**Kick-off: micro steering servo for a 1/24 scale crawler**

A model-car brand needs a steering servo for its new radio-controlled crawler. We make it under contract: 100,000 a year, some fitted in cars and some bagged as spares. It is a five-wire servo. The car's receiver does the controlling, and the servo provides the drive and the position signal.

**Performance**
- 1 kg·cm at 4.8 V, in bursts of a few seconds. The running load is about a third of that.
- 60° in 0.13 s or less, unloaded.
- At least 80° each way from centre, with its own end stops.
- Wheels jam against rocks, so short stalls must do no harm.

**Fit in the car**
- The body drops into a pocket 23.5 × 12.5 mm and 19 mm deep, open at one end for the lead.
- It hangs on the pocket's rim by two 1.7 mm screws, 28.4 mm apart. Walls beyond them stand 34 mm apart.
- The shaft line lies between the screws, 8.6 mm from the one at the lead's end.
- Nothing may stand more than 15 mm above the rim.
- The steering link has a 2 mm pin, 10.8 mm from the shaft line. The arm must stay within 16.5 mm of that line.
- The owner fits the arm after the receiver has centred the shaft, so pack it loose with its screw.
- 10 g at most, complete.

**Electrical**
- A five-way PicoBlade-pattern plug, 1.25 mm pitch, on at least 25 mm of lead.
- Three contacts serve a 5 kΩ position divider. Two feed the motor with 4.8 V of either polarity, 1 A at most.

**Environment and looks**
- 0 to 40 °C, damp air, dust and grit. No water rating.
- A flat on top for a brand label of at least 5 × 8 mm.

**Cost**
- US$1.80 ex works, with arm, screw and lead.

# The design

### What the steering asks

1 kg·cm is 98 N·mm. At the link pin that is 98 / 10.8 = 9 N; the running load is about 3 N. Turning 60° in 0.13 s means 460°/s, or 77 rpm.

A small brushed motor of 10 × 8 × 12 mm fits the pocket. It gives 1.0 N·mm at stall and 18,000 rpm at 4.8 V. With a train efficiency of 70%, torque needs a ratio of at least 98 / (1.0 × 0.7) = 140. Speed allows at most 18,000 / 77 = 234. I take 200:1:

- Stall torque is 1.0 × 200 × 0.7 = 140 N·mm, against the 98 needed. Fresh grease may raise efficiency to 80%, so 160 N·mm is the hardest stall.
- Free speed is 90 rpm, or 540°/s.

### Fitting 200:1 into a 12 mm body

With 0.8 mm walls, the largest body that the pocket takes is 21.9 × 10.9 mm inside.

| Choice | Option | Result |
|---|---|---|
| Motor | Lying in line with the sensor | Can 12 + pinion 2.3 + sensor 8 = 22.3 mm: too long, and it needs a right-angle mesh |
| | **Upright, next to the sensor** | Fits, and all shafts are parallel |
| Shafts | Each gear on its own line, in a row | 5.7 + 3 × 5.6 = 22.5 mm between the end axes alone |
| | **Gears stacked on two lines** | 11.3 mm from motor to output |
| Stages | Three of 5.85:1 | At 5.6 mm centres an 8-tooth pinion has a 1.64 mm pitch circle, and less than 0.2 mm of wall round a 1 mm pin |
| | **Four: 5, 4, 3.33 and 3:1** | Walls of 0.3 mm on the motor's pinion, and 0.44 to 0.58 mm on the other three |
| Gears | All brass | The train's 0.5 cm³ weighs 4.3 g instead of 0.7 g, which takes the servo past 10 g; cut gears also strain the price |
| | All moulded plastic | Light and cheap, but overstressed at a stall |
| | **Moulded plastic, with the third gear in brass** | 0.9 g heavier, and its mates' teeth stand a stall by estimate at room temperature |

The drive climbs from motor to idler pin, to the output line, back to the pin, and to the output gear. The module grows with the torque, from 0.19 to 0.34, and the faces from 0.8 to 4.0 mm. The widest wheel is 9.62 mm across, about 0.25 mm from each side wall.

### Where the torque ends up

The last mesh carries 98 / 3.83 = 26 N along the line of action at the rating, and 42 N at the hardest stall; 3.83 mm is the output wheel's base radius. With every gear in acetal and the teeth of each pair balanced, I estimate for that stall 65 MPa at the wheel's roots, 75 to 85 MPa at its pinion once the thin wall is allowed for, and 62 MPa at the second gear's pinion. Acetal stands about 65 MPa at room temperature, and about 55 at 40 °C.

So the third gear is brass, and its teeth give up 0.04 to 0.05 mm of thickness to each mate:

- The output wheel's roots are 0.70 mm thick instead of 0.66, under a lever of 0.54 mm instead of 0.56: 65 × (0.66 / 0.70)² × 0.54 / 0.56 = 56 MPa.
- The second gear's pinion comes to 62 × (0.58 / 0.61)² × 0.525 / 0.555 = 53 MPa.
- The brass pinion sees up to 100 MPa, and stands over 200.

The idler pin is held at both ends, over a span of 9.3 mm. At the hardest stall it bends with 42 × 6.9 × 2.4 / 9.3 = 75 N·mm, or about 760 MPa in a 1 mm pin. It must be hardened steel.

The output gear turns in the top cover on a 3.9 mm journal. A 1 mm steel stem, pressed into it from below, runs in the deck and steadies its lower end. The second gear spins freely on that stem.

### Position and end stops

A bought 5 kΩ potentiometer clips under the deck, on the output line. The stem turns its hollow rotor directly, so gear backlash doesn't enter the signal. One flat at each end of the stem lets rotor and gear go on one way only.

A 130° lug on the output gear meets a 50° block in the turret. That leaves 180°, or 90° each way, inside the potentiometer's 220° track. The faces overlap by 0.5 × 1.75 mm at a mean radius of 3.5 mm, so a 160 N·mm stall presses them with about 52 MPa.

### Three case sections round one deck

Motor and sensor go in from below, and gears from above. So the case is a middle section with a deck, between two covers. The deck locates all three shaft lines, and the top cover the upper ends of two. Lips at the upper seam fit with 0.02 mm beside them, to keep those ends in line. Four 1.2 × 19 mm screws run up through the lower two sections and reach 3.1 mm into the top cover. Their heads sit in corner steps, flush with the base.

### Materials and processes at 100,000 a year

| Piece | Material | Process, and what it asks |
|---|---|---|
| Middle case, two covers | PA6-GF30 | Moulded; 0.8 to 0.9 mm walls, draft, no side actions |
| Motor pinion, first gear | PA6 | Moulded; nylon fills their thin hubs |
| Second and output gears | Acetal | Moulded; gates sunk in the webs |
| Third gear's wheel and pinion | Brass | Cut apart, as no cutter clears the wheel beside the pinion's teeth; then pressed together, which asks for pinion tips at most 0.01 mm under size |
| Horn | Acetal | Moulded; parted under the arm |
| Output stem, idler pin | Stainless 420 | Wire cut and pointed, hardened, ground |
| Label | PET film | Die cut |
| Motor, potentiometer, capacitor, plug, screws | – | Bought |

Nylon swells in damp air. The first wheel is therefore moulded small and grows into mesh. The price aim keeps the other gears moulded and the bearings plain holes, with no separate bushes or ball races.

### Five wires and no board

Three wires run from the potentiometer and two from the motor's tabs, which a 100 nF capacitor bridges. They leave side by side through a notch at the lower seam. A bead on the bottom cover squeezes the 0.7 mm insulation by 0.15 mm, which takes a light pull. No wire crosses a moving joint. The motor draws 0.6 A stalled, and the contacts carry 1 A.

### Assembly and service

1. Press the idler pin into the deck.
2. Push the pinion on the motor, solder on the capacitor, and glue the motor in from below.
3. Press the stem into the potentiometer at mid travel, and clip both under the deck.
4. Solder the wires.
5. Press the third gear's pinion into its wheel. Drop on gears one, two and three with grease, then press the output gear onto the stem.
6. Fit the top cover, the bottom cover and the screws.
7. Sweep and load-test, add the label, and bag with horn and screw.

The owner pushes the horn onto the 20-tooth spline once the shaft is centred. Four screws open the case, but the servo is replaced as a unit.

### Check against the brief

- **1 kg·cm at 4.8 V:** met by calculation, 140 N·mm at stall before the loss in the fuse asked for below, which must leave 98. Holding the rating takes about 0.45 A, so it is for seconds only.
- **Running at a third:** life to be tested.
- **Speed:** not shown yet. The motor's free speed gives 0.11 s per 60°, or 0.12 s with the highest resistance that the fuse may have, against 0.13 s; the train's drag and the run-up from rest come on top. They must be measured, and the fuse's resistance cut if they take too long.
- **Travel:** met, 90° each way against 80°.
- **Short stalls:** missed, as nothing in the servo ends a stall that lasts. At room temperature the third gear's mates hold by estimate, with 56 MPa at most against acetal's 65. At 40 °C acetal stands only about 55, which leaves them no margin, so the fuse asked for here must also lower the stall torque, or their faces must widen. The first gear's nylon pinion has no sum yet, and needs one for damp nylon. Tests must still show how many stalls the train survives, also at 40 °C and with its nylon damp. The motor turns 4.8 × 0.6 = 2.9 W into heat and may overheat in about a minute, which could burn someone or scorch the case; as drawn, only the receiver can limit that. Before release one motor lead must get a resettable fuse that lies on the motor's can and trips with its heat, tested to cut a lasting stall at 0 °C, and at 40 °C to pass the running load, and 0.45 A for a few seconds. Trials with the motor's heat have to settle its type, and then its wiring; to leave the rated torque it may have at most 4.8 / 0.453 − 4.8 / 0.6 = 2.6 Ω with the motor at 20 °C, and 0.6 Ω less at 40 °C, as its copper gains resistance. The model doesn't have the fuse yet.
- **Pocket:** met; 23 × 12 mm in 23.5 × 12.5, and 17.3 mm deep in 19.
- **Mounting:** met; 2.0 mm holes at 28.4 mm, ears 32.6 mm overall between walls 34 mm apart, shaft 8.6 mm from the hole.
- **Height above the rim:** met, 13.1 mm of the 15 to the horn screw's head.
- **Arm and link:** met; 2.1 mm hole at 10.8 mm, tip at 14.9 mm of 16.5, packed loose.
- **Mass:** to be weighed; by estimate 9.6 g of the 10 with wires, and the fuse comes on top.
- **Lead, plug and divider:** met, 31 mm of lead for the 25 asked.
- **Label:** met, 5.7 × 9 mm for 5 × 8.
- **Heat, damp and grit:** to be tested. The lips stop coarse dirt only.
- **US$1.80:** not costed yet; quotes must settle it before release. Moulded gears, plain bearings and the absence of a board serve it; the cut brass gear and the fuse strain it.

Three more weaknesses stay open. A reversing load may move the unpowered shaft by about 4.5°; the buyer has yet to say whether the car can take that. At the edges of the moulding tolerances, perhaps a quarter of a lot runs rough in one mesh, so the final sweep must sort every servo, and the shaft lines must be held closer than their 0.1 mm zone. And about 20 N by hand at the link pin yields the stop, whose faces must get deeper in a taller turret.

design.py (build123d, millimetres) builds the pieces and their assembly, and ends with product, the parts list, where each made piece names the folder of its shop programs. Its other words: bodies: what moves as one, the first standing still; joins: how the copies of a body hold; joints: a tree, each at 0 in the pose drawn; after: joints that move first; loose: taken away before the rest moves; stops: copies that meet at the end of a range; couples: gears, screws, belts and cables; cables: drawn only; order: each copy with the way it comes from, and how far; show: about six seconds of the product at work; stands: false if it is held, hung or bolted down; mounted: what a wall, door or bench holds; beside: lies by the product; part_of: the larger machine; yearly: how many are made in a year; spec: the ratings, loads, sizes and flows of such a product; turn: leaves its place by turning; drives: what moves each axis; tools: tool points with their payload; tolerances: datums, sizes and fits that matter, by piece. Part 1 of 2:

FILE: design.py
"""Five-wire micro steering servo, 1 kg cm, with its horn and horn screw."""
import math
from collections import namedtuple

from build123d import *


# The servo's own frame: X along the case toward the lead, Z along the shafts. Names in _Z are heights above the base.

# Case
CASE_LENGTH, CASE_WIDTH, CORNER_R = 23.0, 12.0, 0.7
LOWER_SEAM_Z, UPPER_SEAM_Z, TOP_Z, TURRET_Z = 3.5, 16.5, 21.5, 25.0
EDGE_R, SEAM_BREAK = 0.4, 0.1
DRAFT, COVER_DRAFT = 0.5, 1.5
WALL, ROOF, INSIDE_R, ROOM_CORNER_R = 0.8, 0.9, 0.3, 0.5
LIP_WIDTH, LIP_HEIGHT, LIP_PLAY, LIP_END = 0.3, 0.6, 0.1, 0.5  # stepped lips at both seams
LOCATING_PLAY = 0.02  # beside the upper lips, which set the top cover's two bearings over the deck's
LEAD_IN = 0.15  # chamfer of bores and shaft ends
MIDDLE_HEIGHT = UPPER_SEAM_Z - LOWER_SEAM_Z
MIDDLE_TAPER = 2 * MIDDLE_HEIGHT * math.tan(math.radians(DRAFT))
DECK_LENGTH, DECK_WIDTH = CASE_LENGTH - MIDDLE_TAPER, CASE_WIDTH - MIDDLE_TAPER
DECK_Z = 14.3  # sunk under the upper seam, to give the gears their width
UNDER_DECK_Z = DECK_Z - WALL

# Shaft lines
OUTPUT_X, GEAR_CENTRES = 5.6, 5.6
MOTOR_CENTRES = 5.7
IDLER_X = OUTPUT_X - GEAR_CENTRES
MOTOR_X = IDLER_X - MOTOR_CENTRES

# Bottom cover
BAND_Z, BAND_STEP = 2.8, 0.05  # parting line; the band above it stands proud
STEP_SIZE, STEP_Z, STEP_R, STEP_EDGE_R = 3.1, 0.6, 1.4, 0.25  # corner steps for the screw heads
MOTOR_PAD_LENGTH, MOTOR_PAD_WIDTH = 1.6, 0.7
GRIP_R, GRIP_HEIGHT = 0.25, 0.15  # bead that bites into the wires' insulation

# Case screws, thread-forming
SCREW_X, SCREW_Y = 10.0, 4.5
CASE_SCREW_D, CASE_SCREW_LENGTH, CASE_SCREW_HEAD_D, CASE_SCREW_HEAD_H, CASE_SCREW_PITCH = 1.2, 19.0, 2.2, 0.55, 0.4
SCREW_CLEAR_D, SCREW_PILOT_D, POST_R, UPPER_POST_R = 1.3, 1.0, 1.5, 1.3

# Top cover
EAR_Z, EAR_THICKNESS, EAR_SPAN, EAR_ROOT_WIDTH, EAR_TIP_WIDTH = 17.3, 1.5, 32.6, 9.4, 8.5
EAR_CORNER_R, EAR_EDGE_R, EAR_ROOT_R, EAR_PAD_X, EAR_PAD_HEIGHT = 0.7, 0.2, 0.5, 13.1, 0.1
EAR_HOLE_D, EAR_HOLE_PITCH = 2.0, 28.4  # the 9 g class's two-screw mount
TURRET_D, BOSS_D, TURRET_EDGE_R, TURRET_ROOT_R = 11.4, 5.6, 0.35, 0.45
BLEND_SINK, BLEND_RUN_OUT = 0.05, 30  # how the root fillets enter the turret, and fade at the cover's edges
RING_D, RING_HEIGHT, DOME_X, DOME_D, DOME_HEIGHT = 5.6, 0.3, -0.4, 2.4, 0.3
CORING_X, CORING_D = 1.8, 1.6
CORING_DEPTH = 0.8  # cores out the stop
TURRET_BORE_D, BOSS_BORE_D, STOP_Z = 9.6, 4.2, 23.5
CEILING_Z = TURRET_Z - WALL
STOP_ANGLE, STOP_INNER_R, TRAVEL = 50, 2.65, 90
KEEPER_D, KEEPER_GAP = 1.6, 0.2  # post that keeps the motor's pinion on its shaft
LABEL_X, LABEL_LENGTH, LABEL_WIDTH, LABEL_R, LABEL_THICKNESS = -7.1, 5.7, 9.0, 0.6, 0.1

# Gear train, 200 : 1, unfilled and greased. The module grows with the torque; the shifts balance the roots of each pair and leave 0.1 module of backlash. Only the third gear, which is brass, has thinner teeth, and gives the room to its acetal mates.
# Each gap is fully round below foot_d. The first wheel is moulded small: it and the motor's pinion are nylon, and swell into mesh in room air.
Teeth = namedtuple("Teeth", "module count shift tip_d foot_d")
PINION_1, WHEEL_1 = Teeth(0.19, 10, 0.5, 2.46, 1.79), Teeth(0.19, 50, -0.9, 9.62, 8.98)
PINION_2, WHEEL_2 = Teeth(0.2, 11, 0.55, 2.8, 2.08), Teeth(0.2, 44, -0.19, 9.22, 8.5)
PINION_3, WHEEL_3 = Teeth(0.28, 9, 0.7, 3.32, 2.38), Teeth(0.28, 30, -0.29, 8.94, 8.04)
PINION_4, WHEEL_4 = Teeth(0.34, 8, 0.2, 3.58, 2.56), Teeth(0.34, 24, 0.18, 8.86, 7.8)
PRESSURE_ANGLE = 20
FACE_1, FACE_2, FACE_3, FACE_4 = 0.8, 1.05, 2.0, 4.0
THRUST_RING, END_BEVEL = 0.35, 0.1  # each gear bears on a ring round its bore, and the ends of its pinion's teeth fall away from it
RELIEF_INNER_D, RELIEF_OUTER_D = 3.4, 6.6  # the webs are relieved from below, and hold the gates' scars
RELIEF_1, RELIEF_2 = 0.2, 0.25
DECK_GAP, WHEEL_GAP, END_PLAY = 0.2, 0.3, 0.15  # a stack that floats up still clears the other's wheels
RUNNING_PLAY = 0.03  # bores and seats are moulded on ground core pins, and the brass pinion's bore is reamed
PRESS, LIGHT_PRESS = 0.02, 0.01  # in acetal and brass, and in nylon that is thin or glass-filled
UNIT_PLAY, SLIP = 0.05, 0.02  # inside the bought units
GEAR_1_Z = DECK_Z + DECK_GAP
GEAR_2_Z = GEAR_1_Z + FACE_1 + WHEEL_GAP
GEAR_3_Z = GEAR_2_Z + FACE_2 + WHEEL_GAP
OUTPUT_Z = GEAR_3_Z + FACE_3 + WHEEL_GAP
PINION_Z, PINION_LENGTH, PINION_BORE_DEPTH = DECK_Z, 2.3, 1.4
GATE_WELL_D, GATE_WELL_DEPTH = 1.0, 0.3  # in the pinion's closed end

# Output gear and its stem
SHAFT_TIP_Z, JOURNAL_D = 28.4, 3.9
SPLINE_D, SPLINE_LENGTH = 3.8, 3.0
SPLINE_TEETH, SPLINE_ROOT_D = 20, 3.5  # shared with the horn
COLLAR_D, LUG_R, LUG_SINK = 4.9, 4.4, 0.05  # the collar takes the thrust, and the lug stays clear of the roof
WEB_GROOVE_D, WEB_HUB_D, WEB_GROOVE_DEPTH = 5.6, 3.0, 2.0
SHAFT_PILOT_D, SHAFT_PILOT_DEPTH = 1.35, 4.0
STEM_D, STEM_FLAT = 1.0, 0.8  # one flat at each end, so that gear and wiper go on one way only
SOCKET_DEPTH, SOCKET_RAMP, SOCKET_PRESS = 4.0, 0.5, 0.03  # for the stem, which the wiper must follow without play
BUSH_R, BUSH_ANGLE = 1.4, 240  # horseshoe on the deck, open toward gear 1

# Idler pin
PIN_D, PIN_Z, PIN_LENGTH, PIN_CHAMFER, PIN_BOSS_D, PIN_PAD_D = 1.0, 12.0, 12.5, 0.1, 2.6, 2.2
PIN_FLATS, PIN_GRIP_D = 3, 0.94  # crush flats in the foot of its seat, and the circle between them, which has the seat's band

# Motor, flat-sided 1012 can
MOTOR_D, MOTOR_FLATS, MOTOR_LENGTH, MOTOR_CAP_LENGTH, MOTOR_EDGE_R = 10.0, 8.0, 12.0, 1.5, 0.4
MOTOR_BUSH_D, MOTOR_REAR_BUSH_D, MOTOR_BUSH_HEIGHT, MOTOR_PLAY = 4.0, 3.4, 0.6, 0.1
MOTOR_SHAFT_D, MOTOR_SHAFT_FLAT = 1.0, 0.8
TAB_Y, TAB_WIDTH, TAB_THICKNESS, TAB_LENGTH = 2.3, 1.0, 0.2, 1.3  # they stand out of the brush cap's flat
PARTITION_Z = 8.0
MOTOR_Z = UNDER_DECK_Z - MOTOR_LENGTH
TAB_X, TAB_Z = MOTOR_X + MOTOR_FLATS / 2, MOTOR_Z + MOTOR_CAP_LENGTH / 2
CAPACITOR_D, CAPACITOR_LENGTH, CAPACITOR_LEAD_D, CAPACITOR_BEND_R = 2.2, 3.2, 0.4, 0.6
CAPACITOR_OFFSET, CAPACITOR_RISE = 1.7, 1.4  # it lies beside the motor's flat, over the motor's wires
CAPACITOR_SOLDER_Z = TAB_Z + (TAB_THICKNESS + CAPACITOR_LEAD_D) / 2

# Potentiometer, clip-in, hollow rotor
POT_SIZE, POT_HEIGHT, POT_CORNER, POT_ROTOR_D, POT_ROTOR_HEIGHT, POT_HUB_D = 8.0, 2.8, 1.6, 6.0, 1.4, 2.6
CLIP_WIDTH, CLIP_THICKNESS, CLIP_BARB, CLIP_NOSE, CLIP_SLIT, CLIP_ROOT = 2.0, 0.45, 0.3, 0.55, 0.35, 0.5
CLIP_PLAY = 0.1  # in the deck's windows, and over the deck
LEG_PITCH, LEG_WIDTH, LEG_THICKNESS, LEG_LENGTH, LEG_OFFSET = 2.0, 0.9, 0.3, 3.0, 3.4
ROTOR_FLOAT = 0.2  # each way, on the wiper's spring
RIB_PITCH, RIB_WIDTH, RIB_CRUSH, RIB_RAMP = 3.8, 0.6, 0.04, 0.6  # four ribs of the case grip the housing's sides
POT_Z = UNDER_DECK_Z - POT_HEIGHT
ROTOR_LENGTH = POT_HEIGHT - ROTOR_FLOAT
STEM_LENGTH = OUTPUT_Z + SOCKET_DEPTH - POT_Z

# Lead; the plug is a five-way PicoBlade receptacle, 1.25 mm pitch
WIRE_D, WIRE_PITCH, WAYS = 0.7, 0.75, 5
NOTCH_WIDTH = WAYS * WIRE_PITCH + 0.15
WIRE_SOLDER_Z = TAB_Z - (TAB_THICKNESS + WIRE_D) / 2
WIRE_Z = LOWER_SEAM_Z + LIP_HEIGHT + WIRE_D / 2
PLUG_PITCH, PLUG_LENGTH, PLUG_WIDTH, PLUG_HEIGHT = 1.25, 3.95, 6.7, 2.2
FLANGE_WIDTH, FLANGE_LENGTH, PLUG_MOUTH = 8.0, 0.5, 0.5
CONTACT_LENGTH, CONTACT_WIDTH, CONTACT_HEIGHT, CONTACT_SHEET, CONTACT_SETBACK = 3.0, 0.95, 1.4, 0.1, 0.5
PLUG_KEY_WIDTH, PLUG_KEY_HEIGHT = 0.6, 0.5  # polarising ribs

# Horn and its screw
HORN_HEIGHT, HORN_ARM_THICKNESS, HORN_HUB_D, HORN_TIP_D, HORN_TIP_X = 4.5, 1.7, 6.0, 5.0, 12.4
HORN_RECESS_D, HORN_RECESS_DEPTH, HORN_HOLE_D = 4.9, 1.0, 2.0
LINK_X, LINK_D, LINK_BOSS_D, LINK_BOSS_SHORT = 10.8, 2.1, 5.1, 0.7
TRIM_HOLES_X, TRIM_HOLE_D = (4.8, 6.8), 1.0
EJECTOR_MARKS_X, EJECTOR_MARK_D, EJECTOR_MARK_DEPTH = (8.8, 12.8), 1.0, 0.05
HORN_SOCKET_DEPTH = 2.9
HORN_Z = SHAFT_TIP_Z - HORN_SOCKET_DEPTH
HORN_SCREW_D, HORN_SCREW_LENGTH, HORN_SCREW_HEAD_D, HORN_SCREW_HEAD_H = 1.7, 4.0, 3.2, 1.4

# Bands of the fits, as under and over the drawn size
BORE_BAND, GRIP_BAND, PIN_SEAT_BAND = [-0.02, 0.04], [-0.03, 0.03], [-0.01, 0.05]  # running bores, soft seats, glass-filled seats
TURRET_BAND, JOURNAL_BAND, MOTOR_SEAT_BAND = [-0.01, 0.06], [-0.07, 0], [-0.02, 0.05]
REAMED_BAND = [-0.01, 0]  # the brass wheel's bore, which grips its pinion
SHAFT_LINE_ZONE, FLAT_PLACE = 0.1, 0.005  # position of each seat, and place of the stem's ground flats

SERVO = Location((0, 0, CASE_WIDTH / 2), (90, 0, 0))
SHAFT_WAY, BASE_WAY, LEAD_WAY = [0, -1, 0], [0, 1, 0], [1, 0, 0]
HORN_LEAN = math.atan2(LINK_BOSS_SHORT, LINK_X + (LINK_BOSS_D - HORN_HUB_D) / 2)
HORN_PLACE = Pos(2.7, -36.2, HORN_HUB_D / 2 * math.sin(HORN_LEAN)) * Rot(0, 0, 181) * Rot(0, math.degrees(HORN_LEAN), 0)
HORN_SCREW_PLACE = Pos(14.8, -37.1, HORN_SCREW_HEAD_D / 2) * Rot(0, 0, -5) * Rot(80, 0, 0)
PLUG_PLACE = Pos(42.2, -5.2, 5.0) * Rot(0, 0, -3) * Rot(0, -10, 0) * Rot(15, 0, 0)

ON_FLOOR = (Align.CENTER, Align.CENTER, Align.MIN)
HANGING = (Align.CENTER, Align.CENTER, Align.MAX)


def polar(radius, degrees):
    return radius * math.cos(math.radians(degrees)), radius * math.sin(math.radians(degrees))


def level(height):
    return Plane.XY.offset(height)


def edges_at(builder, height):
    """The edges of a part that lie flat at one height."""
    return builder.edges().filter_by(lambda e: abs(e.bounding_box().min.Z - height) < 1e-4 and e.bounding_box().size.Z < 1e-4)


def rims_at(builder, height, diameter):
    """The circular edges of one diameter at one height."""
    return edges_at(builder, height).filter_by(GeomType.CIRCLE).filter_by(lambda e: abs(2 * e.radius - diameter) < 1e-3)


def screw_places():
    return GridLocations(2 * SCREW_X, 2 * SCREW_Y, 2, 2)


def sector(inner_r, outer_r, angle):
    """A piece of a ring, symmetric about +X."""
    with BuildSketch() as ring:
        with BuildLine():
            outer = CenterArc((0, 0), outer_r, -angle / 2, angle)
            inner = CenterArc((0, 0), inner_r, -angle / 2, angle)
            Line(inner @ 0, outer @ 0)
            Line(inner @ 1, outer @ 1)
        make_face()
    return ring.sketch


def drafted(outline, height):
    """The room that a core of this outline leaves: it narrows upward, and its ceiling is rounded."""
    with BuildPart() as core:
        extrude(outline, amount=height)
        draft(core.faces().filter_by(Axis.Z, reverse=True), Plane.XY, DRAFT)
        fillet(edges_at(core, height), INSIDE_R)
    return core.part


def round_room(diameter, height):
    with BuildSketch() as outline:
        Circle(diameter / 2)
    return drafted(outline.sketch, height)


def room_outline(length, width, post_r, post_x=SCREW_X, post_y=SCREW_Y):
    """The inside of the case's walls, less a post in each corner."""
    with BuildSketch() as room:
        Rectangle(length - 2 * WALL, width - 2 * WALL)
        with GridLocations(2 * (post_x - post_r) + width / 2, 2 * (post_y - post_r) + width / 2, 2, 2):
            RectangleRounded(width / 2, width / 2, post_r, mode=Mode.SUBTRACT)
        on_walls = room.vertices().filter_by(lambda v: abs(v.X) > length / 2 - WALL - 1e-4 or abs(v.Y) > width / 2 - WALL - 1e-4)
        fillet(on_walls, ROOM_CORNER_R)
    return room.sketch


def lip_outline(length, width, play=0.0):
    """The inner half of the four walls between the posts: a lip, or with play the rebate that takes it."""
    side, end = 2 * (SCREW_X - POST_R - LIP_END + play), 2 * (SCREW_Y - POST_R - LIP_END + play)
    with BuildSketch() as lips:
        with GridLocations(0, width - 2 * WALL + LIP_WIDTH, 1, 2):
            Rectangle(side, LIP_WIDTH + 2 * play)
        with GridLocations(length - 2 * WALL + LIP_WIDTH, 0, 2, 1):
            Rectangle(LIP_WIDTH + 2 * play, end)
    return lips.sketch


def motor_outline(play=0.0):
    with BuildSketch() as can:
        Circle((MOTOR_D + play) / 2)
        Rectangle(MOTOR_FLATS + play, 2 * MOTOR_D, mode=Mode.INTERSECT)
    return can.sketch


def d_outline(diameter, across, press=0.0):
    """A shaft with one flat toward +X, or with press the bore that grips it."""
    with BuildSketch() as shaft:
        Circle((diameter - press) / 2)
        with Locations((across - (diameter + press) / 2, 0)):
            Rectangle(diameter, diameter, align=(Align.MIN, Align.CENTER), mode=Mode.SUBTRACT)
    return shaft.sketch


def stem_socket():
    """The stem's room in the output gear: a round mouth, a ramp that turns the flat into line, and the tight D."""
    grip, ledge = d_outline(STEM_D, STEM_FLAT, SOCKET_PRESS), STEM_FLAT - (STEM_D + SOCKET_PRESS) / 2
    ramp_top = SOCKET_DEPTH - ROTOR_LENGTH + SOCKET_RAMP
    with BuildPart() as socket:
        Cylinder(STEM_D / 2, ramp_top, align=ON_FLOOR)
        split(bisect_by=Plane((ledge, 0, ramp_top), z_dir=(SOCKET_RAMP, 0, STEM_D / 2 - ledge)), keep=Keep.BOTTOM)
        extrude(grip, amount=SOCKET_DEPTH)
        Cone(STEM_D / 2 + LEAD_IN, STEM_D / 2 - LEAD_IN, 2 * LEAD_IN, align=ON_FLOOR)
    return socket.part


def gear_outline(teeth, gap_at):
    """Involute teeth, each gap one round that is tangent to both flanks; gap_at: the angle at which one gap is centred."""
    pressure = math.radians(PRESSURE_ANGLE)
    base_r, foot_r, tip_r = teeth.module * teeth.count / 2 * math.cos(pressure), teeth.foot_d / 2, teeth.tip_d / 2
    at_base = (math.pi / 2 - 2 * teeth.shift * math.tan(pressure)) / teeth.count - math.tan(pressure) + pressure
    radii = [foot_r + (tip_r - foot_r) * (k / 4) ** 2 for k in range(5)]
    rolls = [math.acos(base_r / radius) for radius in radii]
    with BuildSketch() as gap:
        with BuildLine():
            flank = Spline(*[polar(radius, math.degrees(at_base + math.tan(roll) - roll)) for radius, roll in zip(radii, rolls)],
                           tangents=[polar(1, math.degrees(at_base + math.tan(roll))) for roll in (rolls[0], rolls[-1])])
            mirror(flank, about=Plane.XZ)
            foot, tip = flank @ 0, flank @ 1
            TangentArc(foot, (foot.X, -foot.Y), tangent=-(flank % 0))
            Polyline(tip, (tip_r + teeth.module, 0), (tip.X, -tip.Y))
        make_face()
    with BuildSketch() as gear:
        Circle(tip_r)
        with PolarLocations(0, teeth.count, gap_at):
            add(gap.sketch, mode=Mode.SUBTRACT)
    return gear.sketch


def pinion_outline(teeth, mate_at):
    """A pinion with a tooth toward its wheel."""
    return gear_outline(teeth, mate_at + 180 / teeth.count)


def spline_outline(press=0.0):
    """The output shaft's serration, round at crest and root, or with press the horn's socket."""
    pitch, crest_r, root_r = 360 / SPLINE_TEETH, (SPLINE_D - press) / 2, (SPLINE_ROOT_D - press) / 2
    flank_r = (crest_r + root_r) / 2
    with BuildSketch() as spline:
        with BuildLine():
            for k in range(SPLINE_TEETH):
                for radius, middle in ((crest_r, k * pitch), (root_r, (k + 0.5) * pitch)):
                    ThreePointArc(polar(flank_r, middle - pitch / 4), polar(radius, middle), polar(flank_r, middle + pitch / 4))
        make_face()
    return spline.sketch


def make_bottom_cover():
    step_x, step_y = CASE_LENGTH / 2 - STEP_SIZE + STEP_R, CASE_WIDTH / 2 - STEP_SIZE + STEP_R
    over_steps = drafted(room_outline(CASE_LENGTH, CASE_WIDTH, POST_R), LOWER_SEAM_Z - STEP_Z - WALL)
    between_steps = drafted(room_outline(CASE_LENGTH, CASE_WIDTH, STEP_R + WALL, step_x, step_y), LOWER_SEAM_Z - WALL)
    lips, pocket = lip_outline(CASE_LENGTH, CASE_WIDTH), motor_outline(3 * MOTOR_PLAY)
    tongue_x, tongue_width, under_motor = CASE_LENGTH / 2 - (WALL + SEAM_BREAK) / 2, NOTCH_WIDTH - 2 * LIP_PLAY, MOTOR_Z - END_PLAY
    with BuildPart() as cover:
        with BuildSketch(level(BAND_Z)):
            RectangleRounded(CASE_LENGTH, CASE_WIDTH, CORNER_R)
        extrude(amount=LOWER_SEAM_Z - BAND_Z)
        with BuildSketch(level(BAND_Z)):
            RectangleRounded(CASE_LENGTH - 2 * BAND_STEP, CASE_WIDTH - 2 * BAND_STEP, CORNER_R - BAND_STEP)
        extrude(amount=-BAND_Z, taper=COVER_DRAFT)
        chamfer(edges_at(cover, LOWER_SEAM_Z), SEAM_BREAK)
        # Corner steps
        with BuildSketch():
            with GridLocations(CASE_LENGTH, CASE_WIDTH, 2, 2):
                RectangleRounded(2 * STEP_SIZE, 2 * STEP_SIZE, STEP_R)
        extrude(amount=STEP_Z, mode=Mode.SUBTRACT)
        fillet(edges_at(cover, 0), STEP_EDGE_R)
        outer_rims = edges_at(cover, STEP_Z).filter_by(lambda e: abs(e.center().X) > CASE_LENGTH / 2 - CORNER_R or abs(e.center().Y) > CASE_WIDTH / 2 - CORNER_R)
        fillet(outer_rims, STEP_EDGE_R)
        # The tray follows the steps at an even wall
        with Locations(Location((0, 0, LOWER_SEAM_Z), (180, 0, 0))):
            add([over_steps, between_steps], mode=Mode.SUBTRACT)
        extrude(level(LOWER_SEAM_Z) * lips, amount=LIP_HEIGHT)
        # Tongue that closes the notch under the wires, with a bead that grips them
        with Locations((tongue_x, 0, LOWER_SEAM_Z)):
            Box(WALL - SEAM_BREAK, tongue_width, LIP_HEIGHT, align=ON_FLOOR)
        with Locations((tongue_x, 0, LOWER_SEAM_Z + LIP_HEIGHT + GRIP_HEIGHT - GRIP_R)):
            Cylinder(GRIP_R, tongue_width, rotation=(90, 0, 0))
        # Room for the motor's brush cap, and two pads under it
        extrude(Pos(MOTOR_X, 0, under_motor) * pocket, amount=LOWER_SEAM_Z - under_motor, mode=Mode.SUBTRACT)
        with BuildSketch(level(WALL)):
            with Locations((MOTOR_X, 0)), GridLocations(0, CASE_WIDTH - WALL - MOTOR_PAD_LENGTH, 1, 2):
                Rectangle(MOTOR_PAD_WIDTH, MOTOR_PAD_LENGTH)
        extrude(amount=under_motor - WALL)
        with screw_places():
            Hole(SCREW_CLEAR_D / 2)
    return cover.part


def crush_ribs():
    """Four round-nosed ribs from the side walls, which hang from the deck and hold the potentiometer without shake."""
    nose = POT_SIZE / 2 - RIB_CRUSH
    reach = (DECK_WIDTH - WALL / 2) / 2 - nose
    with BuildPart() as ribs:
        with BuildSketch():
            with GridLocations(RIB_PITCH, 2 * nose + reach, 2, 2):
                SlotOverall(reach, RIB_WIDTH, rotation=90)
        extrude(amount=POT_HEIGHT)
        with BuildSketch(Plane.YZ):
            Trapezoid(POT_SIZE + RIB_RAMP, 1.5 * RIB_RAMP, 65, align=(Align.CENTER, Align.MIN))
        extrude(amount=RIB_PITCH, both=True, mode=Mode.SUBTRACT)
    return ribs.part


def make_middle_case():
    deck, under_deck, pin_floor = (z - LOWER_SEAM_Z for z in (DECK_Z, UNDER_DECK_Z, PIN_Z))
    partition_x = MOTOR_X + (MOTOR_FLATS + MOTOR_PLAY + WALL) / 2
    room = drafted(room_outline(CASE_LENGTH, CASE_WIDTH, POST_R), under_deck)
    gear_tray = drafted(room_outline(DECK_LENGTH, DECK_WIDTH, POST_R), MIDDLE_HEIGHT - deck)
    pocket = drafted(motor_outline(MOTOR_PLAY + 2 * under_deck * math.tan(math.radians(DRAFT))), under_deck)
    rebates, lips = lip_outline(CASE_LENGTH, CASE_WIDTH, LIP_PLAY), lip_outline(DECK_LENGTH, DECK_WIDTH)
    bush, ribs = sector((STEM_D + RUNNING_PLAY) / 2, BUSH_R, BUSH_ANGLE), crush_ribs()
    with BuildPart() as case:
        with BuildSketch():
            RectangleRounded(CASE_LENGTH, CASE_WIDTH, CORNER_R)
        extrude(amount=MIDDLE_HEIGHT, taper=DRAFT)
        chamfer(edges_at(case, MIDDLE_HEIGHT), SEAM_BREAK)
        add([room, Location((0, 0, MIDDLE_HEIGHT), (180, 0, 0)) * gear_tray], mode=Mode.SUBTRACT)
        # Motor pocket: the posts take the can's round, the partition its flat
        add(Pos(MOTOR_X, 0) * pocket, mode=Mode.SUBTRACT)
        with BuildSketch(level(under_deck)):
            with Locations((partition_x, 0)):
                Rectangle(WALL, DECK_WIDTH - WALL)
        extrude(amount=PARTITION_Z - UNDER_DECK_Z, taper=DRAFT)
        with Locations((MOTOR_X, 0, deck)):
            Hole((MOTOR_BUSH_D + LOCATING_PLAY) / 2, WALL)
        chamfer(rims_at(case, under_deck, MOTOR_BUSH_D + LOCATING_PLAY), LEAD_IN)
        # Blind press seat of the idler pin, with a thrust pad for gear 1
        with BuildSketch(level(under_deck)):
            with Locations((IDLER_X, 0)):
                Circle(PIN_BOSS_D / 2)
        extrude(amount=pin_floor - WALL - under_deck, taper=DRAFT)
        with Locations((IDLER_X, 0, deck)):
            Cylinder(PIN_PAD_D / 2, DECK_GAP, align=ON_FLOOR)
        with Locations((IDLER_X, 0, deck + DECK_GAP)):
            CounterSinkHole((PIN_D - LIGHT_PRESS) / 2, PIN_D / 2 + LEAD_IN, GEAR_1_Z - PIN_Z, 90)
        # The seat's round mouth locates the pin, and the flats under it grip
        with BuildSketch(level(pin_floor)):
            Circle(PIN_D / 2 + LEAD_IN)
            RegularPolygon(PIN_GRIP_D / 2, PIN_FLATS, major_radius=False, mode=Mode.SUBTRACT)
        extrude(amount=under_deck - pin_floor)
        # Bearing of the output stem, which also carries gear 2
        with Locations((OUTPUT_X, 0, deck)):
            Hole((STEM_D + RUNNING_PLAY) / 2, WALL)
        extrude(Pos(OUTPUT_X, 0, deck) * bush, amount=GEAR_2_Z - DECK_Z, dir=(0, 0, 1))
        chamfer(rims_at(case, under_deck, STEM_D + RUNNING_PLAY), 2 * LEAD_IN)
        # Ribs that grip the potentiometer, and windows for its clips
        with Locations((OUTPUT_X, 0, POT_Z - LOWER_SEAM_Z)):
            add(ribs)
        window = CLIP_THICKNESS + CLIP_BARB + CLIP_SLIT
        with BuildSketch(level(under_deck)):
            with Locations((OUTPUT_X, 0)), GridLocations(0, POT_SIZE + CLIP_PLAY - window, 1, 2):
                Rectangle(CLIP_WIDTH + CLIP_PLAY, window)
        extrude(amount=WALL, mode=Mode.SUBTRACT)
        # Seams, wire notch and screw ways
        extrude(rebates, amount=LIP_HEIGHT + LIP_PLAY, mode=Mode.SUBTRACT)
        extrude(level(MIDDLE_HEIGHT) * lips, amount=LIP_HEIGHT)
        crests = edges_at(case, MIDDLE_HEIGHT + LIP_HEIGHT)
        outer_crests = crests.filter_by(lambda e: min(DECK_LENGTH / 2 - abs(e.center().X), DECK_WIDTH / 2 - abs(e.center().Y)) < WALL - LIP_WIDTH + 1e-4)
        chamfer(outer_crests, SEAM_BREAK)
        with Locations((CASE_LENGTH / 2, 0, 0)):
            Box(3 * WALL, NOTCH_WIDTH, LIP_HEIGHT + WIRE_D, align=ON_FLOOR, mode=Mode.SUBTRACT)
        half_way = MIDDLE_HEIGHT / 2
        mouth = SCREW_CLEAR_D / 2 + half_way * math.tan(math.radians(DRAFT))
        with Locations((0, 0, half_way)), screw_places():
            Cone(mouth, SCREW_CLEAR_D / 2, half_way, align=HANGING, mode=Mode.SUBTRACT)
            Cone(SCREW_CLEAR_D / 2, mouth, half_way, align=ON_FLOOR, mode=Mode.SUBTRACT)
    return case.part


def tower(diameter):
    """The turret or the boss, standing on the top cover's flat."""
    with BuildPart() as round_tower:
        with BuildSketch(level(-ROOF)):
            Circle(diameter / 2)
        extrude(amount=TURRET_Z - TOP_Z + ROOF, taper=DRAFT)
        fillet(edges_at(round_tower, TURRET_Z - TOP_Z), TURRET_EDGE_R)
    return round_tower.part


def tower_blends():
    """The fillets round the feet of turret and boss, which run out toward the cover's edges."""
    with BuildPart() as blends:
        for x, diameter in ((OUTPUT_X, TURRET_D), (IDLER_X, BOSS_D)):
            foot = x + diameter / 2 - BLEND_SINK
            with BuildSketch(Plane.XZ):
                with BuildLine():
                    rim = Polyline((foot, TURRET_ROOT_R), (x, TURRET_ROOT_R), (x, 0), (foot + TURRET_ROOT_R, 0))
                    RadiusArc(rim @ 1, rim @ 0, TURRET_ROOT_R)
                make_face()
            revolve(axis=Axis((x, 0, 0), (0, 0, 1)))
        with BuildSketch():
            Rectangle(DECK_LENGTH - 2 * EDGE_R - SEAM_BREAK, DECK_WIDTH - 2 * EDGE_R - SEAM_BREAK)
        extrude(amount=2 * TURRET_ROOT_R, taper=BLEND_RUN_OUT, mode=Mode.INTERSECT)
    return blends.part


def ears():
    """Both mounting ears as one bar, each with a raised pad under its screw head."""
    with BuildPart() as bar:
        with BuildSketch() as plan:
            half = [(DECK_LENGTH / 2 - WALL, EAR_ROOT_WIDTH / 2), (EAR_SPAN / 2, EAR_TIP_WIDTH / 2)]
            half += [(x, -y) for x, y in reversed(half)]
            Polygon(*[(-x, y) for x, y in half], *reversed(half), align=None)
            fillet(plan.vertices().filter_by(lambda v: abs(v.X) > EAR_PAD_X), EAR_CORNER_R)
            # Their edges blend into the end walls
            Rectangle(DECK_LENGTH - 2 * BLEND_SINK, DECK_WIDTH - CORNER_R - EAR_ROOT_R)
            fillet(plan.vertices().filter_by(lambda v: abs(v.X) < DECK_LENGTH / 2 and abs(v.Y) < EAR_ROOT_WIDTH / 2), EAR_ROOT_R)
        extrude(amount=EAR_THICKNESS + EAR_PAD_HEIGHT, taper=COVER_DRAFT)
        fillet(edges_at(bar, EAR_THICKNESS + EAR_PAD_HEIGHT), EAR_EDGE_R)
        with Locations((0, 0, EAR_THICKNESS)):
            Box(2 * EAR_PAD_X, CASE_WIDTH, EAR_THICKNESS, align=ON_FLOOR, mode=Mode.SUBTRACT)
        with GridLocations(EAR_HOLE_PITCH, 0, 2, 1):
            Hole(EAR_HOLE_D / 2)
    return bar.part


def make_top_cover():
    ear, top, turret, ceiling, stop = (z - UPPER_SEAM_Z for z in (EAR_Z, TOP_Z, TURRET_Z, CEILING_Z, STOP_Z))
    rebates = lip_outline(DECK_LENGTH, DECK_WIDTH, LOCATING_PLAY)
    room = drafted(room_outline(DECK_LENGTH, DECK_WIDTH, UPPER_POST_R), top - ROOF)
    shoulder = top - ROOF - INSIDE_R
    turret_room = Pos(OUTPUT_X, 0, shoulder) * round_room(TURRET_BORE_D, ceiling - shoulder)
    boss_room = Pos(IDLER_X, 0, shoulder) * round_room(BOSS_BORE_D, ceiling - shoulder)
    stop_block = sector(STOP_INNER_R, TURRET_BORE_D / 2 + WALL / 4, STOP_ANGLE)
    towers = [Pos(OUTPUT_X, 0, top) * tower(TURRET_D), Pos(IDLER_X, 0, top) * tower(BOSS_D), Pos(0, 0, top) * tower_blends()]
    mounting_ears = Pos(0, 0, ear) * ears()
    with BuildPart() as cover:
        with BuildSketch(level(ear)) as plan:
            RectangleRounded(DECK_LENGTH, DECK_WIDTH, CORNER_R)
        extrude(amount=top - ear, taper=DRAFT)
        extrude(plan.sketch, amount=-ear)
        fillet(edges_at(cover, top), EDGE_R)
        chamfer(edges_at(cover, 0), SEAM_BREAK)
        add([*towers, mounting_ears])
        # Ring round the shaft, and dome over the idler pin
        for x, diameter, height in ((OUTPUT_X, RING_D, RING_HEIGHT), (DOME_X, DOME_D, DOME_HEIGHT)):
            with Locations((x, 0, turret)):
                Cylinder(diameter / 2, height, align=ON_FLOOR)
            fillet(rims_at(cover, turret + height, diameter), 0.9 * height)
        # Rooms for the gears
        add([room, turret_room, boss_room], mode=Mode.SUBTRACT)
        # Stop for the output gear's lug, cored from outside
        extrude(Pos(OUTPUT_X, 0, stop) * Rot(0, 0, 180) * stop_block, amount=ceiling - stop, dir=(0, 0, 1))
        with Locations((CORING_X, 0, turret)):
            Hole(CORING_D / 2, CORING_DEPTH)
        # Bearing of the output shaft, and upper seat of the idler pin, which has no play
        with Locations(Location((OUTPUT_X, 0, ceiling), (180, 0, 0))):
            CounterSinkHole((JOURNAL_D + RUNNING_PLAY) / 2, JOURNAL_D / 2 + LEAD_IN, 2 * ROOF, 90)
        with Locations((IDLER_X, 0, stop)):
            Cylinder(PIN_PAD_D / 2, ceiling - stop, align=ON_FLOOR)
        with Locations(Location((IDLER_X, 0, stop), (180, 0, 0))):
            CounterSinkHole(PIN_D / 2, PIN_D / 2 + LEAD_IN, PIN_Z + PIN_LENGTH + END_PLAY - STOP_Z, 90)
        # Keeper over the motor's pinion
        with BuildSketch(level(top - ROOF)):
            with Locations((MOTOR_X, 0)):
                Circle(KEEPER_D / 2)
        extrude(amount=PINION_Z + PINION_LENGTH + KEEPER_GAP - (TOP_Z - ROOF), taper=DRAFT)
        # Seam and screw pilots
        extrude(rebates, amount=LIP_HEIGHT + LIP_PLAY, mode=Mode.SUBTRACT)
        with Locations(Rot(180, 0, 0)), screw_places():
            CounterSinkHole(SCREW_PILOT_D / 2, SCREW_CLEAR_D / 2, top - ROOF, 90)
    return cover.part


def compound_gear(wheel, wheel_mate_at, face, relief, pinion, pinion_mate_at, height, shaft_d):
    """A wheel with the next stage's pinion on top of it; it is dropped over its shaft wheel first."""
    wheel_teeth, pinion_teeth = gear_outline(wheel, wheel_mate_at), pinion_outline(pinion, pinion_mate_at)
    bore, beyond_tips = shaft_d + RUNNING_PLAY, pinion.tip_d / 2 + END_BEVEL
    with BuildPart() as gear:
        extrude(wheel_teeth, amount=face)
        extrude(level(face) * pinion_teeth, amount=height - face)
        Hole(bore / 2)
        chamfer(rims_at(gear, 0, bore), LEAD_IN)
        # The teeth's ends fall away from the thrust ring
        with BuildSketch(Plane.XZ):
            Polygon((bore / 2 + THRUST_RING, height), (beyond_tips, height - END_BEVEL), (beyond_tips, height), align=None)
        revolve(mode=Mode.SUBTRACT)
        # Relieved web
        with BuildSketch():
            Circle(RELIEF_OUTER_D / 2)
            Circle(RELIEF_INNER_D / 2, mode=Mode.SUBTRACT)
        extrude(amount=relief, mode=Mode.SUBTRACT)
        fillet(edges_at(gear, relief), 0.75 * relief)
    return gear.part


def make_first_gear():
    return compound_gear(WHEEL_1, 180, FACE_1, RELIEF_1, PINION_2, 0, GEAR_3_Z - GEAR_1_Z, PIN_D)


def make_second_gear():
    return compound_gear(WHEEL_2, 180, FACE_2, RELIEF_2, PINION_3, 180, OUTPUT_Z - GEAR_2_Z, STEM_D)


def make_third_gear():
    """The brass wheel; the tips of its pinion's teeth bite into the bore."""
    teeth, bore = gear_outline(WHEEL_3, 0), PINION_4.tip_d - PRESS
    with BuildPart() as wheel:
        extrude(teeth, amount=FACE_3)
        Hole(bore / 2)
        chamfer(rims_at(wheel, FACE_3, bore), END_BEVEL)
    return wheel.part


def make_third_pinion():
    """The brass pinion, toothed from end to end so that a cutter can run through."""
    teeth, height = pinion_outline(PINION_4, 0), STOP_Z - END_PLAY - GEAR_3_Z
    bore, beyond_tips = PIN_D + RUNNING_PLAY, PINION_4.tip_d / 2 + END_BEVEL
    with BuildPart() as pinion:
        extrude(teeth, amount=height)
        Hole(bore / 2)
        chamfer(rims_at(pinion, 0, bore), LEAD_IN)
        # The teeth's upper ends fall away from the thrust ring
        with BuildSketch(Plane.XZ):
            Polygon((bore / 2 + THRUST_RING, height), (beyond_tips, height - END_BEVEL), (beyond_tips, height), align=None)
        revolve(mode=Mode.SUBTRACT)
    return pinion.part


def make_motor_pinion():
    teeth, bore = pinion_outline(PINION_1, 0), d_outline(MOTOR_SHAFT_D, MOTOR_SHAFT_FLAT, LIGHT_PRESS)
    with BuildPart() as pinion:
        extrude(teeth, amount=PINION_LENGTH)
        extrude(bore, amount=PINION_BORE_DEPTH, mode=Mode.SUBTRACT)
        Cone(MOTOR_SHAFT_D / 2 + PIN_CHAMFER, MOTOR_SHAFT_D / 2 - PIN_CHAMFER, 2 * PIN_CHAMFER, align=ON_FLOOR, mode=Mode.SUBTRACT)
        # The closed end takes the gate
        with Locations((0, 0, PINION_LENGTH)):
            Hole(GATE_WELL_D / 2, GATE_WELL_DEPTH)
    return pinion.part


def make_output_gear():
    collar, tip = CEILING_Z - END_PLAY - OUTPUT_Z, SHAFT_TIP_Z - OUTPUT_Z
    teeth, spline, socket = gear_outline(WHEEL_4, 180), spline_outline(), stem_socket()
    lug = sector((JOURNAL_D + COLLAR_D) / 4, LUG_R, 360 - STOP_ANGLE - 2 * TRAVEL)
    with BuildPart() as shaft_end:
        extrude(level(tip) * spline, amount=-SPLINE_LENGTH)
        with BuildSketch(Plane.XZ):
            Polygon((SPLINE_ROOT_D / 2 - PIN_CHAMFER, tip), (JOURNAL_D / 2, tip - 2 * LEAD_IN), (JOURNAL_D / 2, tip), align=None)
        revolve(mode=Mode.SUBTRACT)
    with BuildPart() as gear:
        extrude(teeth, amount=FACE_4)
        with Locations((0, 0, FACE_4)):
            Cylinder(COLLAR_D / 2, collar - FACE_4, align=ON_FLOOR)
            Cylinder(JOURNAL_D / 2, tip - SPLINE_LENGTH - FACE_4, align=ON_FLOOR)
        fillet(rims_at(gear, collar, JOURNAL_D) + rims_at(gear, FACE_4, COLLAR_D), LEAD_IN)
        # Lug that meets the stop in the turret; it reaches out over the teeth that never mesh
        extrude(level(FACE_4) * lug, amount=collar - LUG_SINK - FACE_4, dir=(0, 0, 1))
        add(shaft_end.part)
        # The web is cored from below, and gated on its floor
        with BuildSketch():
            Circle(WEB_GROOVE_D / 2)
            Circle(WEB_HUB_D / 2, mode=Mode.SUBTRACT)
        extrude(amount=WEB_GROOVE_DEPTH, mode=Mode.SUBTRACT)
        fillet(edges_at(gear, WEB_GROOVE_DEPTH), INSIDE_R)
        # Socket of the stem, and pilot for the horn screw
        add(socket, mode=Mode.SUBTRACT)
        with Locations((0, 0, tip)):
            CounterSinkHole(SHAFT_PILOT_D / 2, HORN_SCREW_D / 2, SHAFT_PILOT_DEPTH, 90)
    return gear.part


def make_output_stem():
    with BuildPart() as stem:
        Cylinder(STEM_D / 2, STEM_LENGTH, align=ON_FLOOR)
        chamfer(stem.edges().filter_by(GeomType.CIRCLE), PIN_CHAMFER)
        # Like flats at both ends, for the potentiometer and the output gear: the stem goes in either way up
        with Locations(*[(STEM_FLAT, 0, z) for z in (0, STEM_LENGTH - ROTOR_LENGTH)]):
            Box(STEM_D, STEM_D, ROTOR_LENGTH, align=ON_FLOOR, mode=Mode.SUBTRACT)
    return stem.part


def make_idler_pin():
    with BuildPart() as pin:
        Cylinder(PIN_D / 2, PIN_LENGTH, align=ON_FLOOR)
        chamfer(pin.edges().filter_by(GeomType.CIRCLE), PIN_CHAMFER)
    return pin.part


def make_label():
    with BuildPart() as label:
        with BuildSketch():
            RectangleRounded(LABEL_LENGTH, LABEL_WIDTH, LABEL_R)
        extrude(amount=LABEL_THICKNESS)
    return label.part


def make_horn():
    arm = HORN_HEIGHT - HORN_ARM_THICKNESS
    lean = 90 - math.degrees(math.asin((HORN_HUB_D - HORN_TIP_D) / 2 / HORN_TIP_X))
    socket = spline_outline(PRESS)
    with BuildPart() as horn:
        with BuildSketch(level(arm)):
            with BuildLine():
                hub = CenterArc((0, 0), HORN_HUB_D / 2, lean, 360 - 2 * lean)
                tip = CenterArc((HORN_TIP_X, 0), HORN_TIP_D / 2, -lean, 2 * lean)
                Line(hub @ 1, tip @ 0)
                Line(tip @ 1, hub @ 0)
            make_face()
        extrude(amount=HORN_ARM_THICKNESS)
        fillet(edges_at(horn, HORN_HEIGHT), SEAM_BREAK)
        # Hub and link boss
        for x, diameter, end in ((0, HORN_HUB_D, 0), (LINK_X, LINK_BOSS_D, LINK_BOSS_SHORT)):
            with BuildSketch(level(arm)):
                with Locations((x, 0)):
                    Circle(diameter / 2)
            extrude(amount=end - arm, taper=DRAFT)
            fillet(edges_at(horn, end), SEAM_BREAK)
        # Serrated socket, a light push fit, with its lead-in
        extrude(socket, amount=HORN_SOCKET_DEPTH, mode=Mode.SUBTRACT)
        Cone(JOURNAL_D / 2 + PIN_CHAMFER, SPLINE_ROOT_D / 2 - PIN_CHAMFER, 3 * LEAD_IN, align=ON_FLOOR, mode=Mode.SUBTRACT)
        with Locations((0, 0, HORN_HEIGHT)):
            CounterBoreHole(HORN_HOLE_D / 2, HORN_RECESS_D / 2, HORN_RECESS_DEPTH)
            with Locations((LINK_X, 0)):
                Hole(LINK_D / 2)
            with Locations(*[(x, 0) for x in TRIM_HOLES_X]):
                Hole(TRIM_HOLE_D / 2)
            with Locations(*[(x, 0) for x in EJECTOR_MARKS_X]):
                Hole(EJECTOR_MARK_D / 2, EJECTOR_MARK_DEPTH)
        fillet(rims_at(horn, HORN_HEIGHT - HORN_RECESS_DEPTH, HORN_RECESS_D), INSIDE_R)
        fillet(rims_at(horn, HORN_HEIGHT - HORN_RECESS_DEPTH, HORN_HOLE_D), LEAD_IN)
    return horn.part


def tapping_screw(diameter, length, head_d, head_h):
    """A pan-head screw for plastics, with a cross recess."""
    with BuildPart() as screw:
        Cylinder(head_d / 2, head_h, align=ON_FLOOR)
        fillet(edges_at(screw, head_h), 0.55 * head_h)
        Cylinder(diameter / 2, length, align=HANGING)
        chamfer(edges_at(screw, -length), 0.4 * diameter, 0.2 * diameter)
        for plane in (Plane.XZ, Plane.YZ):
            with BuildSketch(plane):
                with Locations((0, head_h)):
                    Trapezoid(0.75 * head_d, 0.75 * head_h, 55, rotation=180, align=(Align.CENTER, Align.MIN))
            extrude(amount=0.11 * head_d, both=True, mode=Mode.SUBTRACT)
    return screw.part


def make_case_screw():
    return tapping_screw(CASE_SCREW_D, CASE_SCREW_LENGTH, CASE_SCREW_HEAD_D, CASE_SCREW_HEAD_H)


def make_horn_screw():
    return tapping_screw(HORN_SCREW_D, HORN_SCREW_LENGTH, HORN_SCREW_HEAD_D, HORN_SCREW_HEAD_H)


def make_motor_can():
    outline, length = motor_outline(), MOTOR_LENGTH - MOTOR_CAP_LENGTH
    with BuildPart() as can:
        extrude(outline, amount=length)
        fillet(edges_at(can, length), MOTOR_EDGE_R)
        with Locations((0, 0, length)):
            Cylinder(MOTOR_BUSH_D / 2, MOTOR_BUSH_HEIGHT, align=ON_FLOOR)
        chamfer(edges_at(can, length + MOTOR_BUSH_HEIGHT), LEAD_IN)
        Hole((MOTOR_SHAFT_D + SLIP) / 2)
    return can.part


def make_motor_brush_cap():
    outline = motor_outline()
    with BuildPart() as cap:
        extrude(outline, amount=MOTOR_CAP_LENGTH)
        Cylinder(MOTOR_REAR_BUSH_D / 2, MOTOR_BUSH_HEIGHT, align=HANGING)
        Cylinder((MOTOR_SHAFT_D + SLIP) / 2, MOTOR_CAP_LENGTH, align=ON_FLOOR, mode=Mode.SUBTRACT)
        # Solder tabs: tinned brass, drawn as one with the cap
        with Locations(((MOTOR_FLATS + TAB_LENGTH) / 2, 0, TAB_Z - MOTOR_Z)), GridLocations(0, 2 * TAB_Y, 1, 2):
            Box(TAB_LENGTH, TAB_WIDTH, TAB_THICKNESS)
        fillet(cap.edges().filter_by(Axis.Z).group_by(Axis.X)[-1], TAB_WIDTH / 4)
    return cap.part


def make_motor_shaft():
    shoulder, flatted = PINION_Z - MOTOR_Z, d_outline(MOTOR_SHAFT_D, MOTOR_SHAFT_FLAT)
    with BuildPart() as shaft:
        Cylinder(MOTOR_SHAFT_D / 2, shoulder, align=ON_FLOOR)
        extrude(level(shoulder) * flatted, amount=PINION_BORE_DEPTH)
        chamfer(edges_at(shaft, shoulder + PINION_BORE_DEPTH), PIN_CHAMFER)
    return shaft.part


def make_capacitor():
    """Axial ceramic capacitor, its leads bent to lie on the motor's tabs."""
    with BuildPart() as capacitor:
        Cylinder(CAPACITOR_D / 2, CAPACITOR_LENGTH, rotation=(90, 0, 0))
        fillet(capacitor.edges().filter_by(GeomType.CIRCLE), CAPACITOR_BEND_R)
        lead = [(CAPACITOR_LEAD_D / 2 - CAPACITOR_OFFSET, TAB_Y, -CAPACITOR_RISE), (0, TAB_Y, -CAPACITOR_RISE), (0, TAB_Y, 0)]
        with BuildLine() as leads:
            FilletPolyline(*lead, *[(x, -y, z) for x, y, z in reversed(lead)], radius=CAPACITOR_BEND_R)
        with BuildSketch(Plane(lead[0], z_dir=(1, 0, 0))):
            Circle(CAPACITOR_LEAD_D / 2)
        sweep(path=leads.line)
    return capacitor.part

def make_potentiometer_body():
    side, catch = POT_SIZE / 2, POT_HEIGHT + WALL + CLIP_PLAY
    with BuildPart() as body:
        with BuildSketch() as plan:
            Rectangle(POT_SIZE, POT_SIZE)
            chamfer(plan.vertices(), POT_CORNER)
        extrude(amount=POT_HEIGHT)
        with Locations((0, 0, POT_HEIGHT)):
            CounterBoreHole((POT_HUB_D + UNIT_PLAY) / 2, (POT_ROTOR_D + UNIT_PLAY) / 2, POT_ROTOR_HEIGHT)
        # Two clips, slit free of the housing
        with Locations((0, 0, CLIP_ROOT)), GridLocations(0, POT_SIZE, 1, 2):
            Box(CLIP_WIDTH + 2 * CLIP_SLIT, 2 * (CLIP_THICKNESS + CLIP_SLIT), POT_HEIGHT, align=ON_FLOOR, mode=Mode.SUBTRACT)
        with BuildSketch(Plane.YZ) as clips:
            inner = side - CLIP_THICKNESS
            Polygon((inner, CLIP_ROOT), (side, CLIP_ROOT), (side, catch), (side + CLIP_BARB, catch), (side - UNIT_PLAY, catch + CLIP_NOSE), (inner, catch + CLIP_NOSE), align=None)
            mirror(about=Plane.YZ)
        extrude(clips.sketch, amount=CLIP_WIDTH / 2, both=True)
        # Three legs, for track, wiper and track: tinned brass, drawn as one with the housing
        with Locations((-LEG_OFFSET, 0, 0)), GridLocations(0, LEG_PITCH, 1, 3):
            Box(LEG_THICKNESS, LEG_WIDTH, LEG_LENGTH, align=HANGING)
        fillet(edges_at(body, -LEG_LENGTH).filter_by(Axis.X), LEG_WIDTH / 4)
    return body.part


def make_potentiometer_rotor():
    bore = d_outline(STEM_D, STEM_FLAT, PRESS)
    with BuildPart() as rotor:
        Cylinder(POT_HUB_D / 2, ROTOR_LENGTH, align=ON_FLOOR)
        with Locations((0, 0, ROTOR_LENGTH)):
            Cylinder(POT_ROTOR_D / 2, POT_ROTOR_HEIGHT - 2 * ROTOR_FLOAT, align=HANGING)
        extrude(bore, amount=ROTOR_LENGTH, mode=Mode.SUBTRACT)
        chamfer(edges_at(rotor, ROTOR_LENGTH).filter_by(lambda e: e.length < math.pi * STEM_D), LEAD_IN)
    return rotor.part


def make_plug_housing():
    along = (Align.MIN, Align.CENTER, Align.CENTER)
    with BuildPart() as plug:
        Box(PLUG_LENGTH, PLUG_WIDTH, PLUG_HEIGHT, align=along)
        chamfer(plug.faces().sort_by(Axis.X)[-1].edges(), LEAD_IN)
        Box(FLANGE_LENGTH, FLANGE_WIDTH, PLUG_HEIGHT, align=along)
        with Locations((0, 0, -(PLUG_HEIGHT + PLUG_KEY_HEIGHT) / 2)), GridLocations(0, (WAYS - 1) * PLUG_PITCH, 1, 2):
            Box(PLUG_LENGTH - PLUG_MOUTH, PLUG_KEY_WIDTH, PLUG_KEY_HEIGHT, align=along)
        with GridLocations(0, PLUG_PITCH, 1, WAYS):
            Box(CONTACT_SETBACK + CONTACT_LENGTH, CONTACT_WIDTH, CONTACT_HEIGHT, align=along, mode=Mode.SUBTRACT)
            Box(PLUG_LENGTH, PLUG_MOUTH, PLUG_MOUTH, align=along, mode=Mode.SUBTRACT)
            with Locations((PLUG_LENGTH, 0, 0)):
                Box(PLUG_MOUTH, PLUG_MOUTH, PLUG_HEIGHT, mode=Mode.SUBTRACT)
    return plug.part


def make_plug_contact():
    with BuildPart() as contact:
        with BuildSketch(Plane.YZ):
            Rectangle(CONTACT_WIDTH, CONTACT_HEIGHT)
            Rectangle(CONTACT_WIDTH - 2 * CONTACT_SHEET, WIRE_D + UNIT_PLAY, mode=Mode.SUBTRACT)
        extrude(amount=CONTACT_LENGTH)
    return contact.part


def on_servo(x, y, z):
    return SERVO * Pos(x, y, z)


def contact_place(way):
    """Where a contact sits in the plug; way 0 is the white wire's."""
    return PLUG_PLACE * Pos(CONTACT_SETBACK, ((WAYS - 1) / 2 - way) * PLUG_PITCH, 0)


def point(x, y, z):
    return list(on_servo(x, y, z).position)


def hand_path(lying, seated):
    """How a hand takes a loose piece from the table to its seat: one swing onto the shaft's line, then a push along it.

    Gives a point and the direction of the swing's axis, its angle, and the length of the push.
    """
    move = seated * lying.inverse()
    turn = move.wrapped.Transformation().GetRotation()
    about = Vector(turn.X(), turn.Y(), turn.Z()) * math.copysign(1, turn.W())
    half_angle, about = math.asin(about.length), about.normalized()
    push = move.position.dot(about) / about.dot(Vector(BASE_WAY))
    chord = move.position - Vector(BASE_WAY) * push
    pivot = (chord + about.cross(chord) / math.tan(half_angle)) / 2
    pivot += about * (lying.position - pivot).dot(about)
    return list(pivot), list(about), math.degrees(2 * half_angle), push


def in_notch(way):
    """Where a wire lies across the notch; way 0 is the white wire's."""
    return ((WAYS - 1) / 2 - way) * WIRE_PITCH


def from_leg(leg):
    """A wire's start on leg -1, 0 or 1 of the potentiometer."""
    return [["case", point(OUTPUT_X - LEG_OFFSET, leg * LEG_PITCH, POT_Z - LEG_LENGTH), BASE_WAY]]


def from_tab(side):
    """A wire's start under motor tab -1 or 1; it passes under the capacitor and the other three."""
    return [["case", point(TAB_X + TAB_LENGTH / 2, side * TAB_Y, WIRE_SOLDER_Z), LEAD_WAY]]


def wire(way, colour, inside, outside):
    """One wire from its terminal, through the notch and along the lead, into its contact."""
    contact = contact_place(way)
    notch = [["case", point(x, in_notch(way), WIRE_Z), LEAD_WAY] for x in (CASE_LENGTH / 2 - 2 * WALL, CASE_LENGTH / 2)]
    line = [Vector(place) for place in (notch[-1][1], *outside, contact.position)]
    lead = [["case", list(here), list((after - before).normalized())] for before, here, after in zip(line, line[1:], line[2:])]
    crimp = [["case", list((contact * Pos(x, 0, 0)).position), list(Plane(contact).x_dir)] for x in (-CONTACT_SETBACK, CONTACT_LENGTH / 2)]
    return {"d": WIRE_D, "finish": f"{colour} plastic", "through": inside + notch + lead + crimp}


if __name__ == "__main__":
    case_screw, contact = make_case_screw(), make_plug_contact()
    assembly = Compound(children=[
        on_servo(0, 0, LOWER_SEAM_Z) * make_middle_case(),  # Middle case-1
        on_servo(0, 0, 0) * make_bottom_cover(),  # Bottom cover-1
        on_servo(0, 0, UPPER_SEAM_Z) * make_top_cover(),  # Top cover-1
        on_servo(LABEL_X, 0, TOP_Z) * make_label(),  # Label-1
        *[on_servo(0, 0, STEP_Z) * place * Rot(180, 0, 0) * case_screw for place in screw_places()],  # Case screw
        on_servo(MOTOR_X, 0, MOTOR_Z + MOTOR_CAP_LENGTH) * make_motor_can(),  # Motor can-1
        on_servo(MOTOR_X, 0, MOTOR_Z) * make_motor_brush_cap(),  # Motor brush cap-1
        on_servo(MOTOR_X, 0, MOTOR_Z) * make_motor_shaft(),  # Motor shaft-1
        on_servo(TAB_X + CAPACITOR_OFFSET, 0, CAPACITOR_SOLDER_Z + CAPACITOR_RISE) * make_capacitor(),  # Capacitor-1
        on_servo(MOTOR_X, 0, PINION_Z) * make_motor_pinion(),  # Motor pinion-1
        on_servo(IDLER_X, 0, PIN_Z) * make_idler_pin(),  # Idler pin-1
        on_servo(IDLER_X, 0, GEAR_1_Z) * make_first_gear(),  # First gear-1
        on_servo(OUTPUT_X, 0, GEAR_2_Z) * make_second_gear(),  # Second gear-1
        on_servo(IDLER_X, 0, GEAR_3_Z) * make_third_gear(),  # Third gear-1
        on_servo(IDLER_X, 0, GEAR_3_Z) * make_third_pinion(),  # Third pinion-1
        on_servo(OUTPUT_X, 0, OUTPUT_Z) * make_output_gear(),  # Output gear-1
        on_servo(OUTPUT_X, 0, POT_Z) * make_output_stem(),  # Output stem-1
        on_servo(OUTPUT_X, 0, POT_Z) * make_potentiometer_body(),  # Potentiometer body-1
        on_servo(OUTPUT_X, 0, POT_Z) * make_potentiometer_rotor(),  # Potentiometer rotor-1
        PLUG_PLACE * make_plug_housing(),  # Plug housing-1
        *[contact_place(way) * contact for way in range(WAYS)],  # Plug contact
        HORN_PLACE * make_horn(),  # Horn-1
        HORN_SCREW_PLACE * make_horn_screw(),  # Horn screw-1
    ])

RATIO_1, RATIO_2, RATIO_3, RATIO_4 = (wheel.count / pinion.count for pinion, wheel in ((PINION_1, WHEEL_1), (PINION_2, WHEEL_2), (PINION_3, WHEEL_3), (PINION_4, WHEEL_4)))
RATIO = RATIO_1 * RATIO_2 * RATIO_3 * RATIO_4
MOTOR_STALL_NM, MOTOR_RPM = 0.001, 18000  # from 4.8 V, 0.11 A free and 0.6 A stalled
EFFICIENCY = 0.7
RATED_NM, RATED_ARM = 0.1, 10.0
STEERING_LOCK, COMMANDED_TRAVEL = 45, TRAVEL - 5
MOTOR = "brushed DC motor 1012, 10 x 8 x 12, D shaft 1 mm, side terminals, 4.8 V 0.6 A stall, 18000 rpm, 1.0 mN m"
POTENTIOMETER = "clip-in servo potentiometer 5 kOhm, 220 degrees, hollow rotor for a 1 mm D shaft"
PLUG = "PicoBlade plug 1.25 mm 5-way 1 A, with crimp contacts"
CASE_SCREWS = [f"Case screw-{n}" for n in range(1, 5)]
CONTACTS = [f"Plug contact-{n}" for n in range(1, WAYS + 1)]
IN_DECK = DECK_Z - WALL / 2 - LOWER_SEAM_Z
HORN_PIVOT, HORN_ABOUT, HORN_SWING, HORN_PUSH = hand_path(HORN_PLACE, on_servo(OUTPUT_X, 0, HORN_Z) * Rot(0, 0, 90))

product = {
    "name": "Five-wire micro steering servo, 1 kg cm",
    "yearly": 100000,
    "part_of": "1/24 scale radio-controlled crawler",
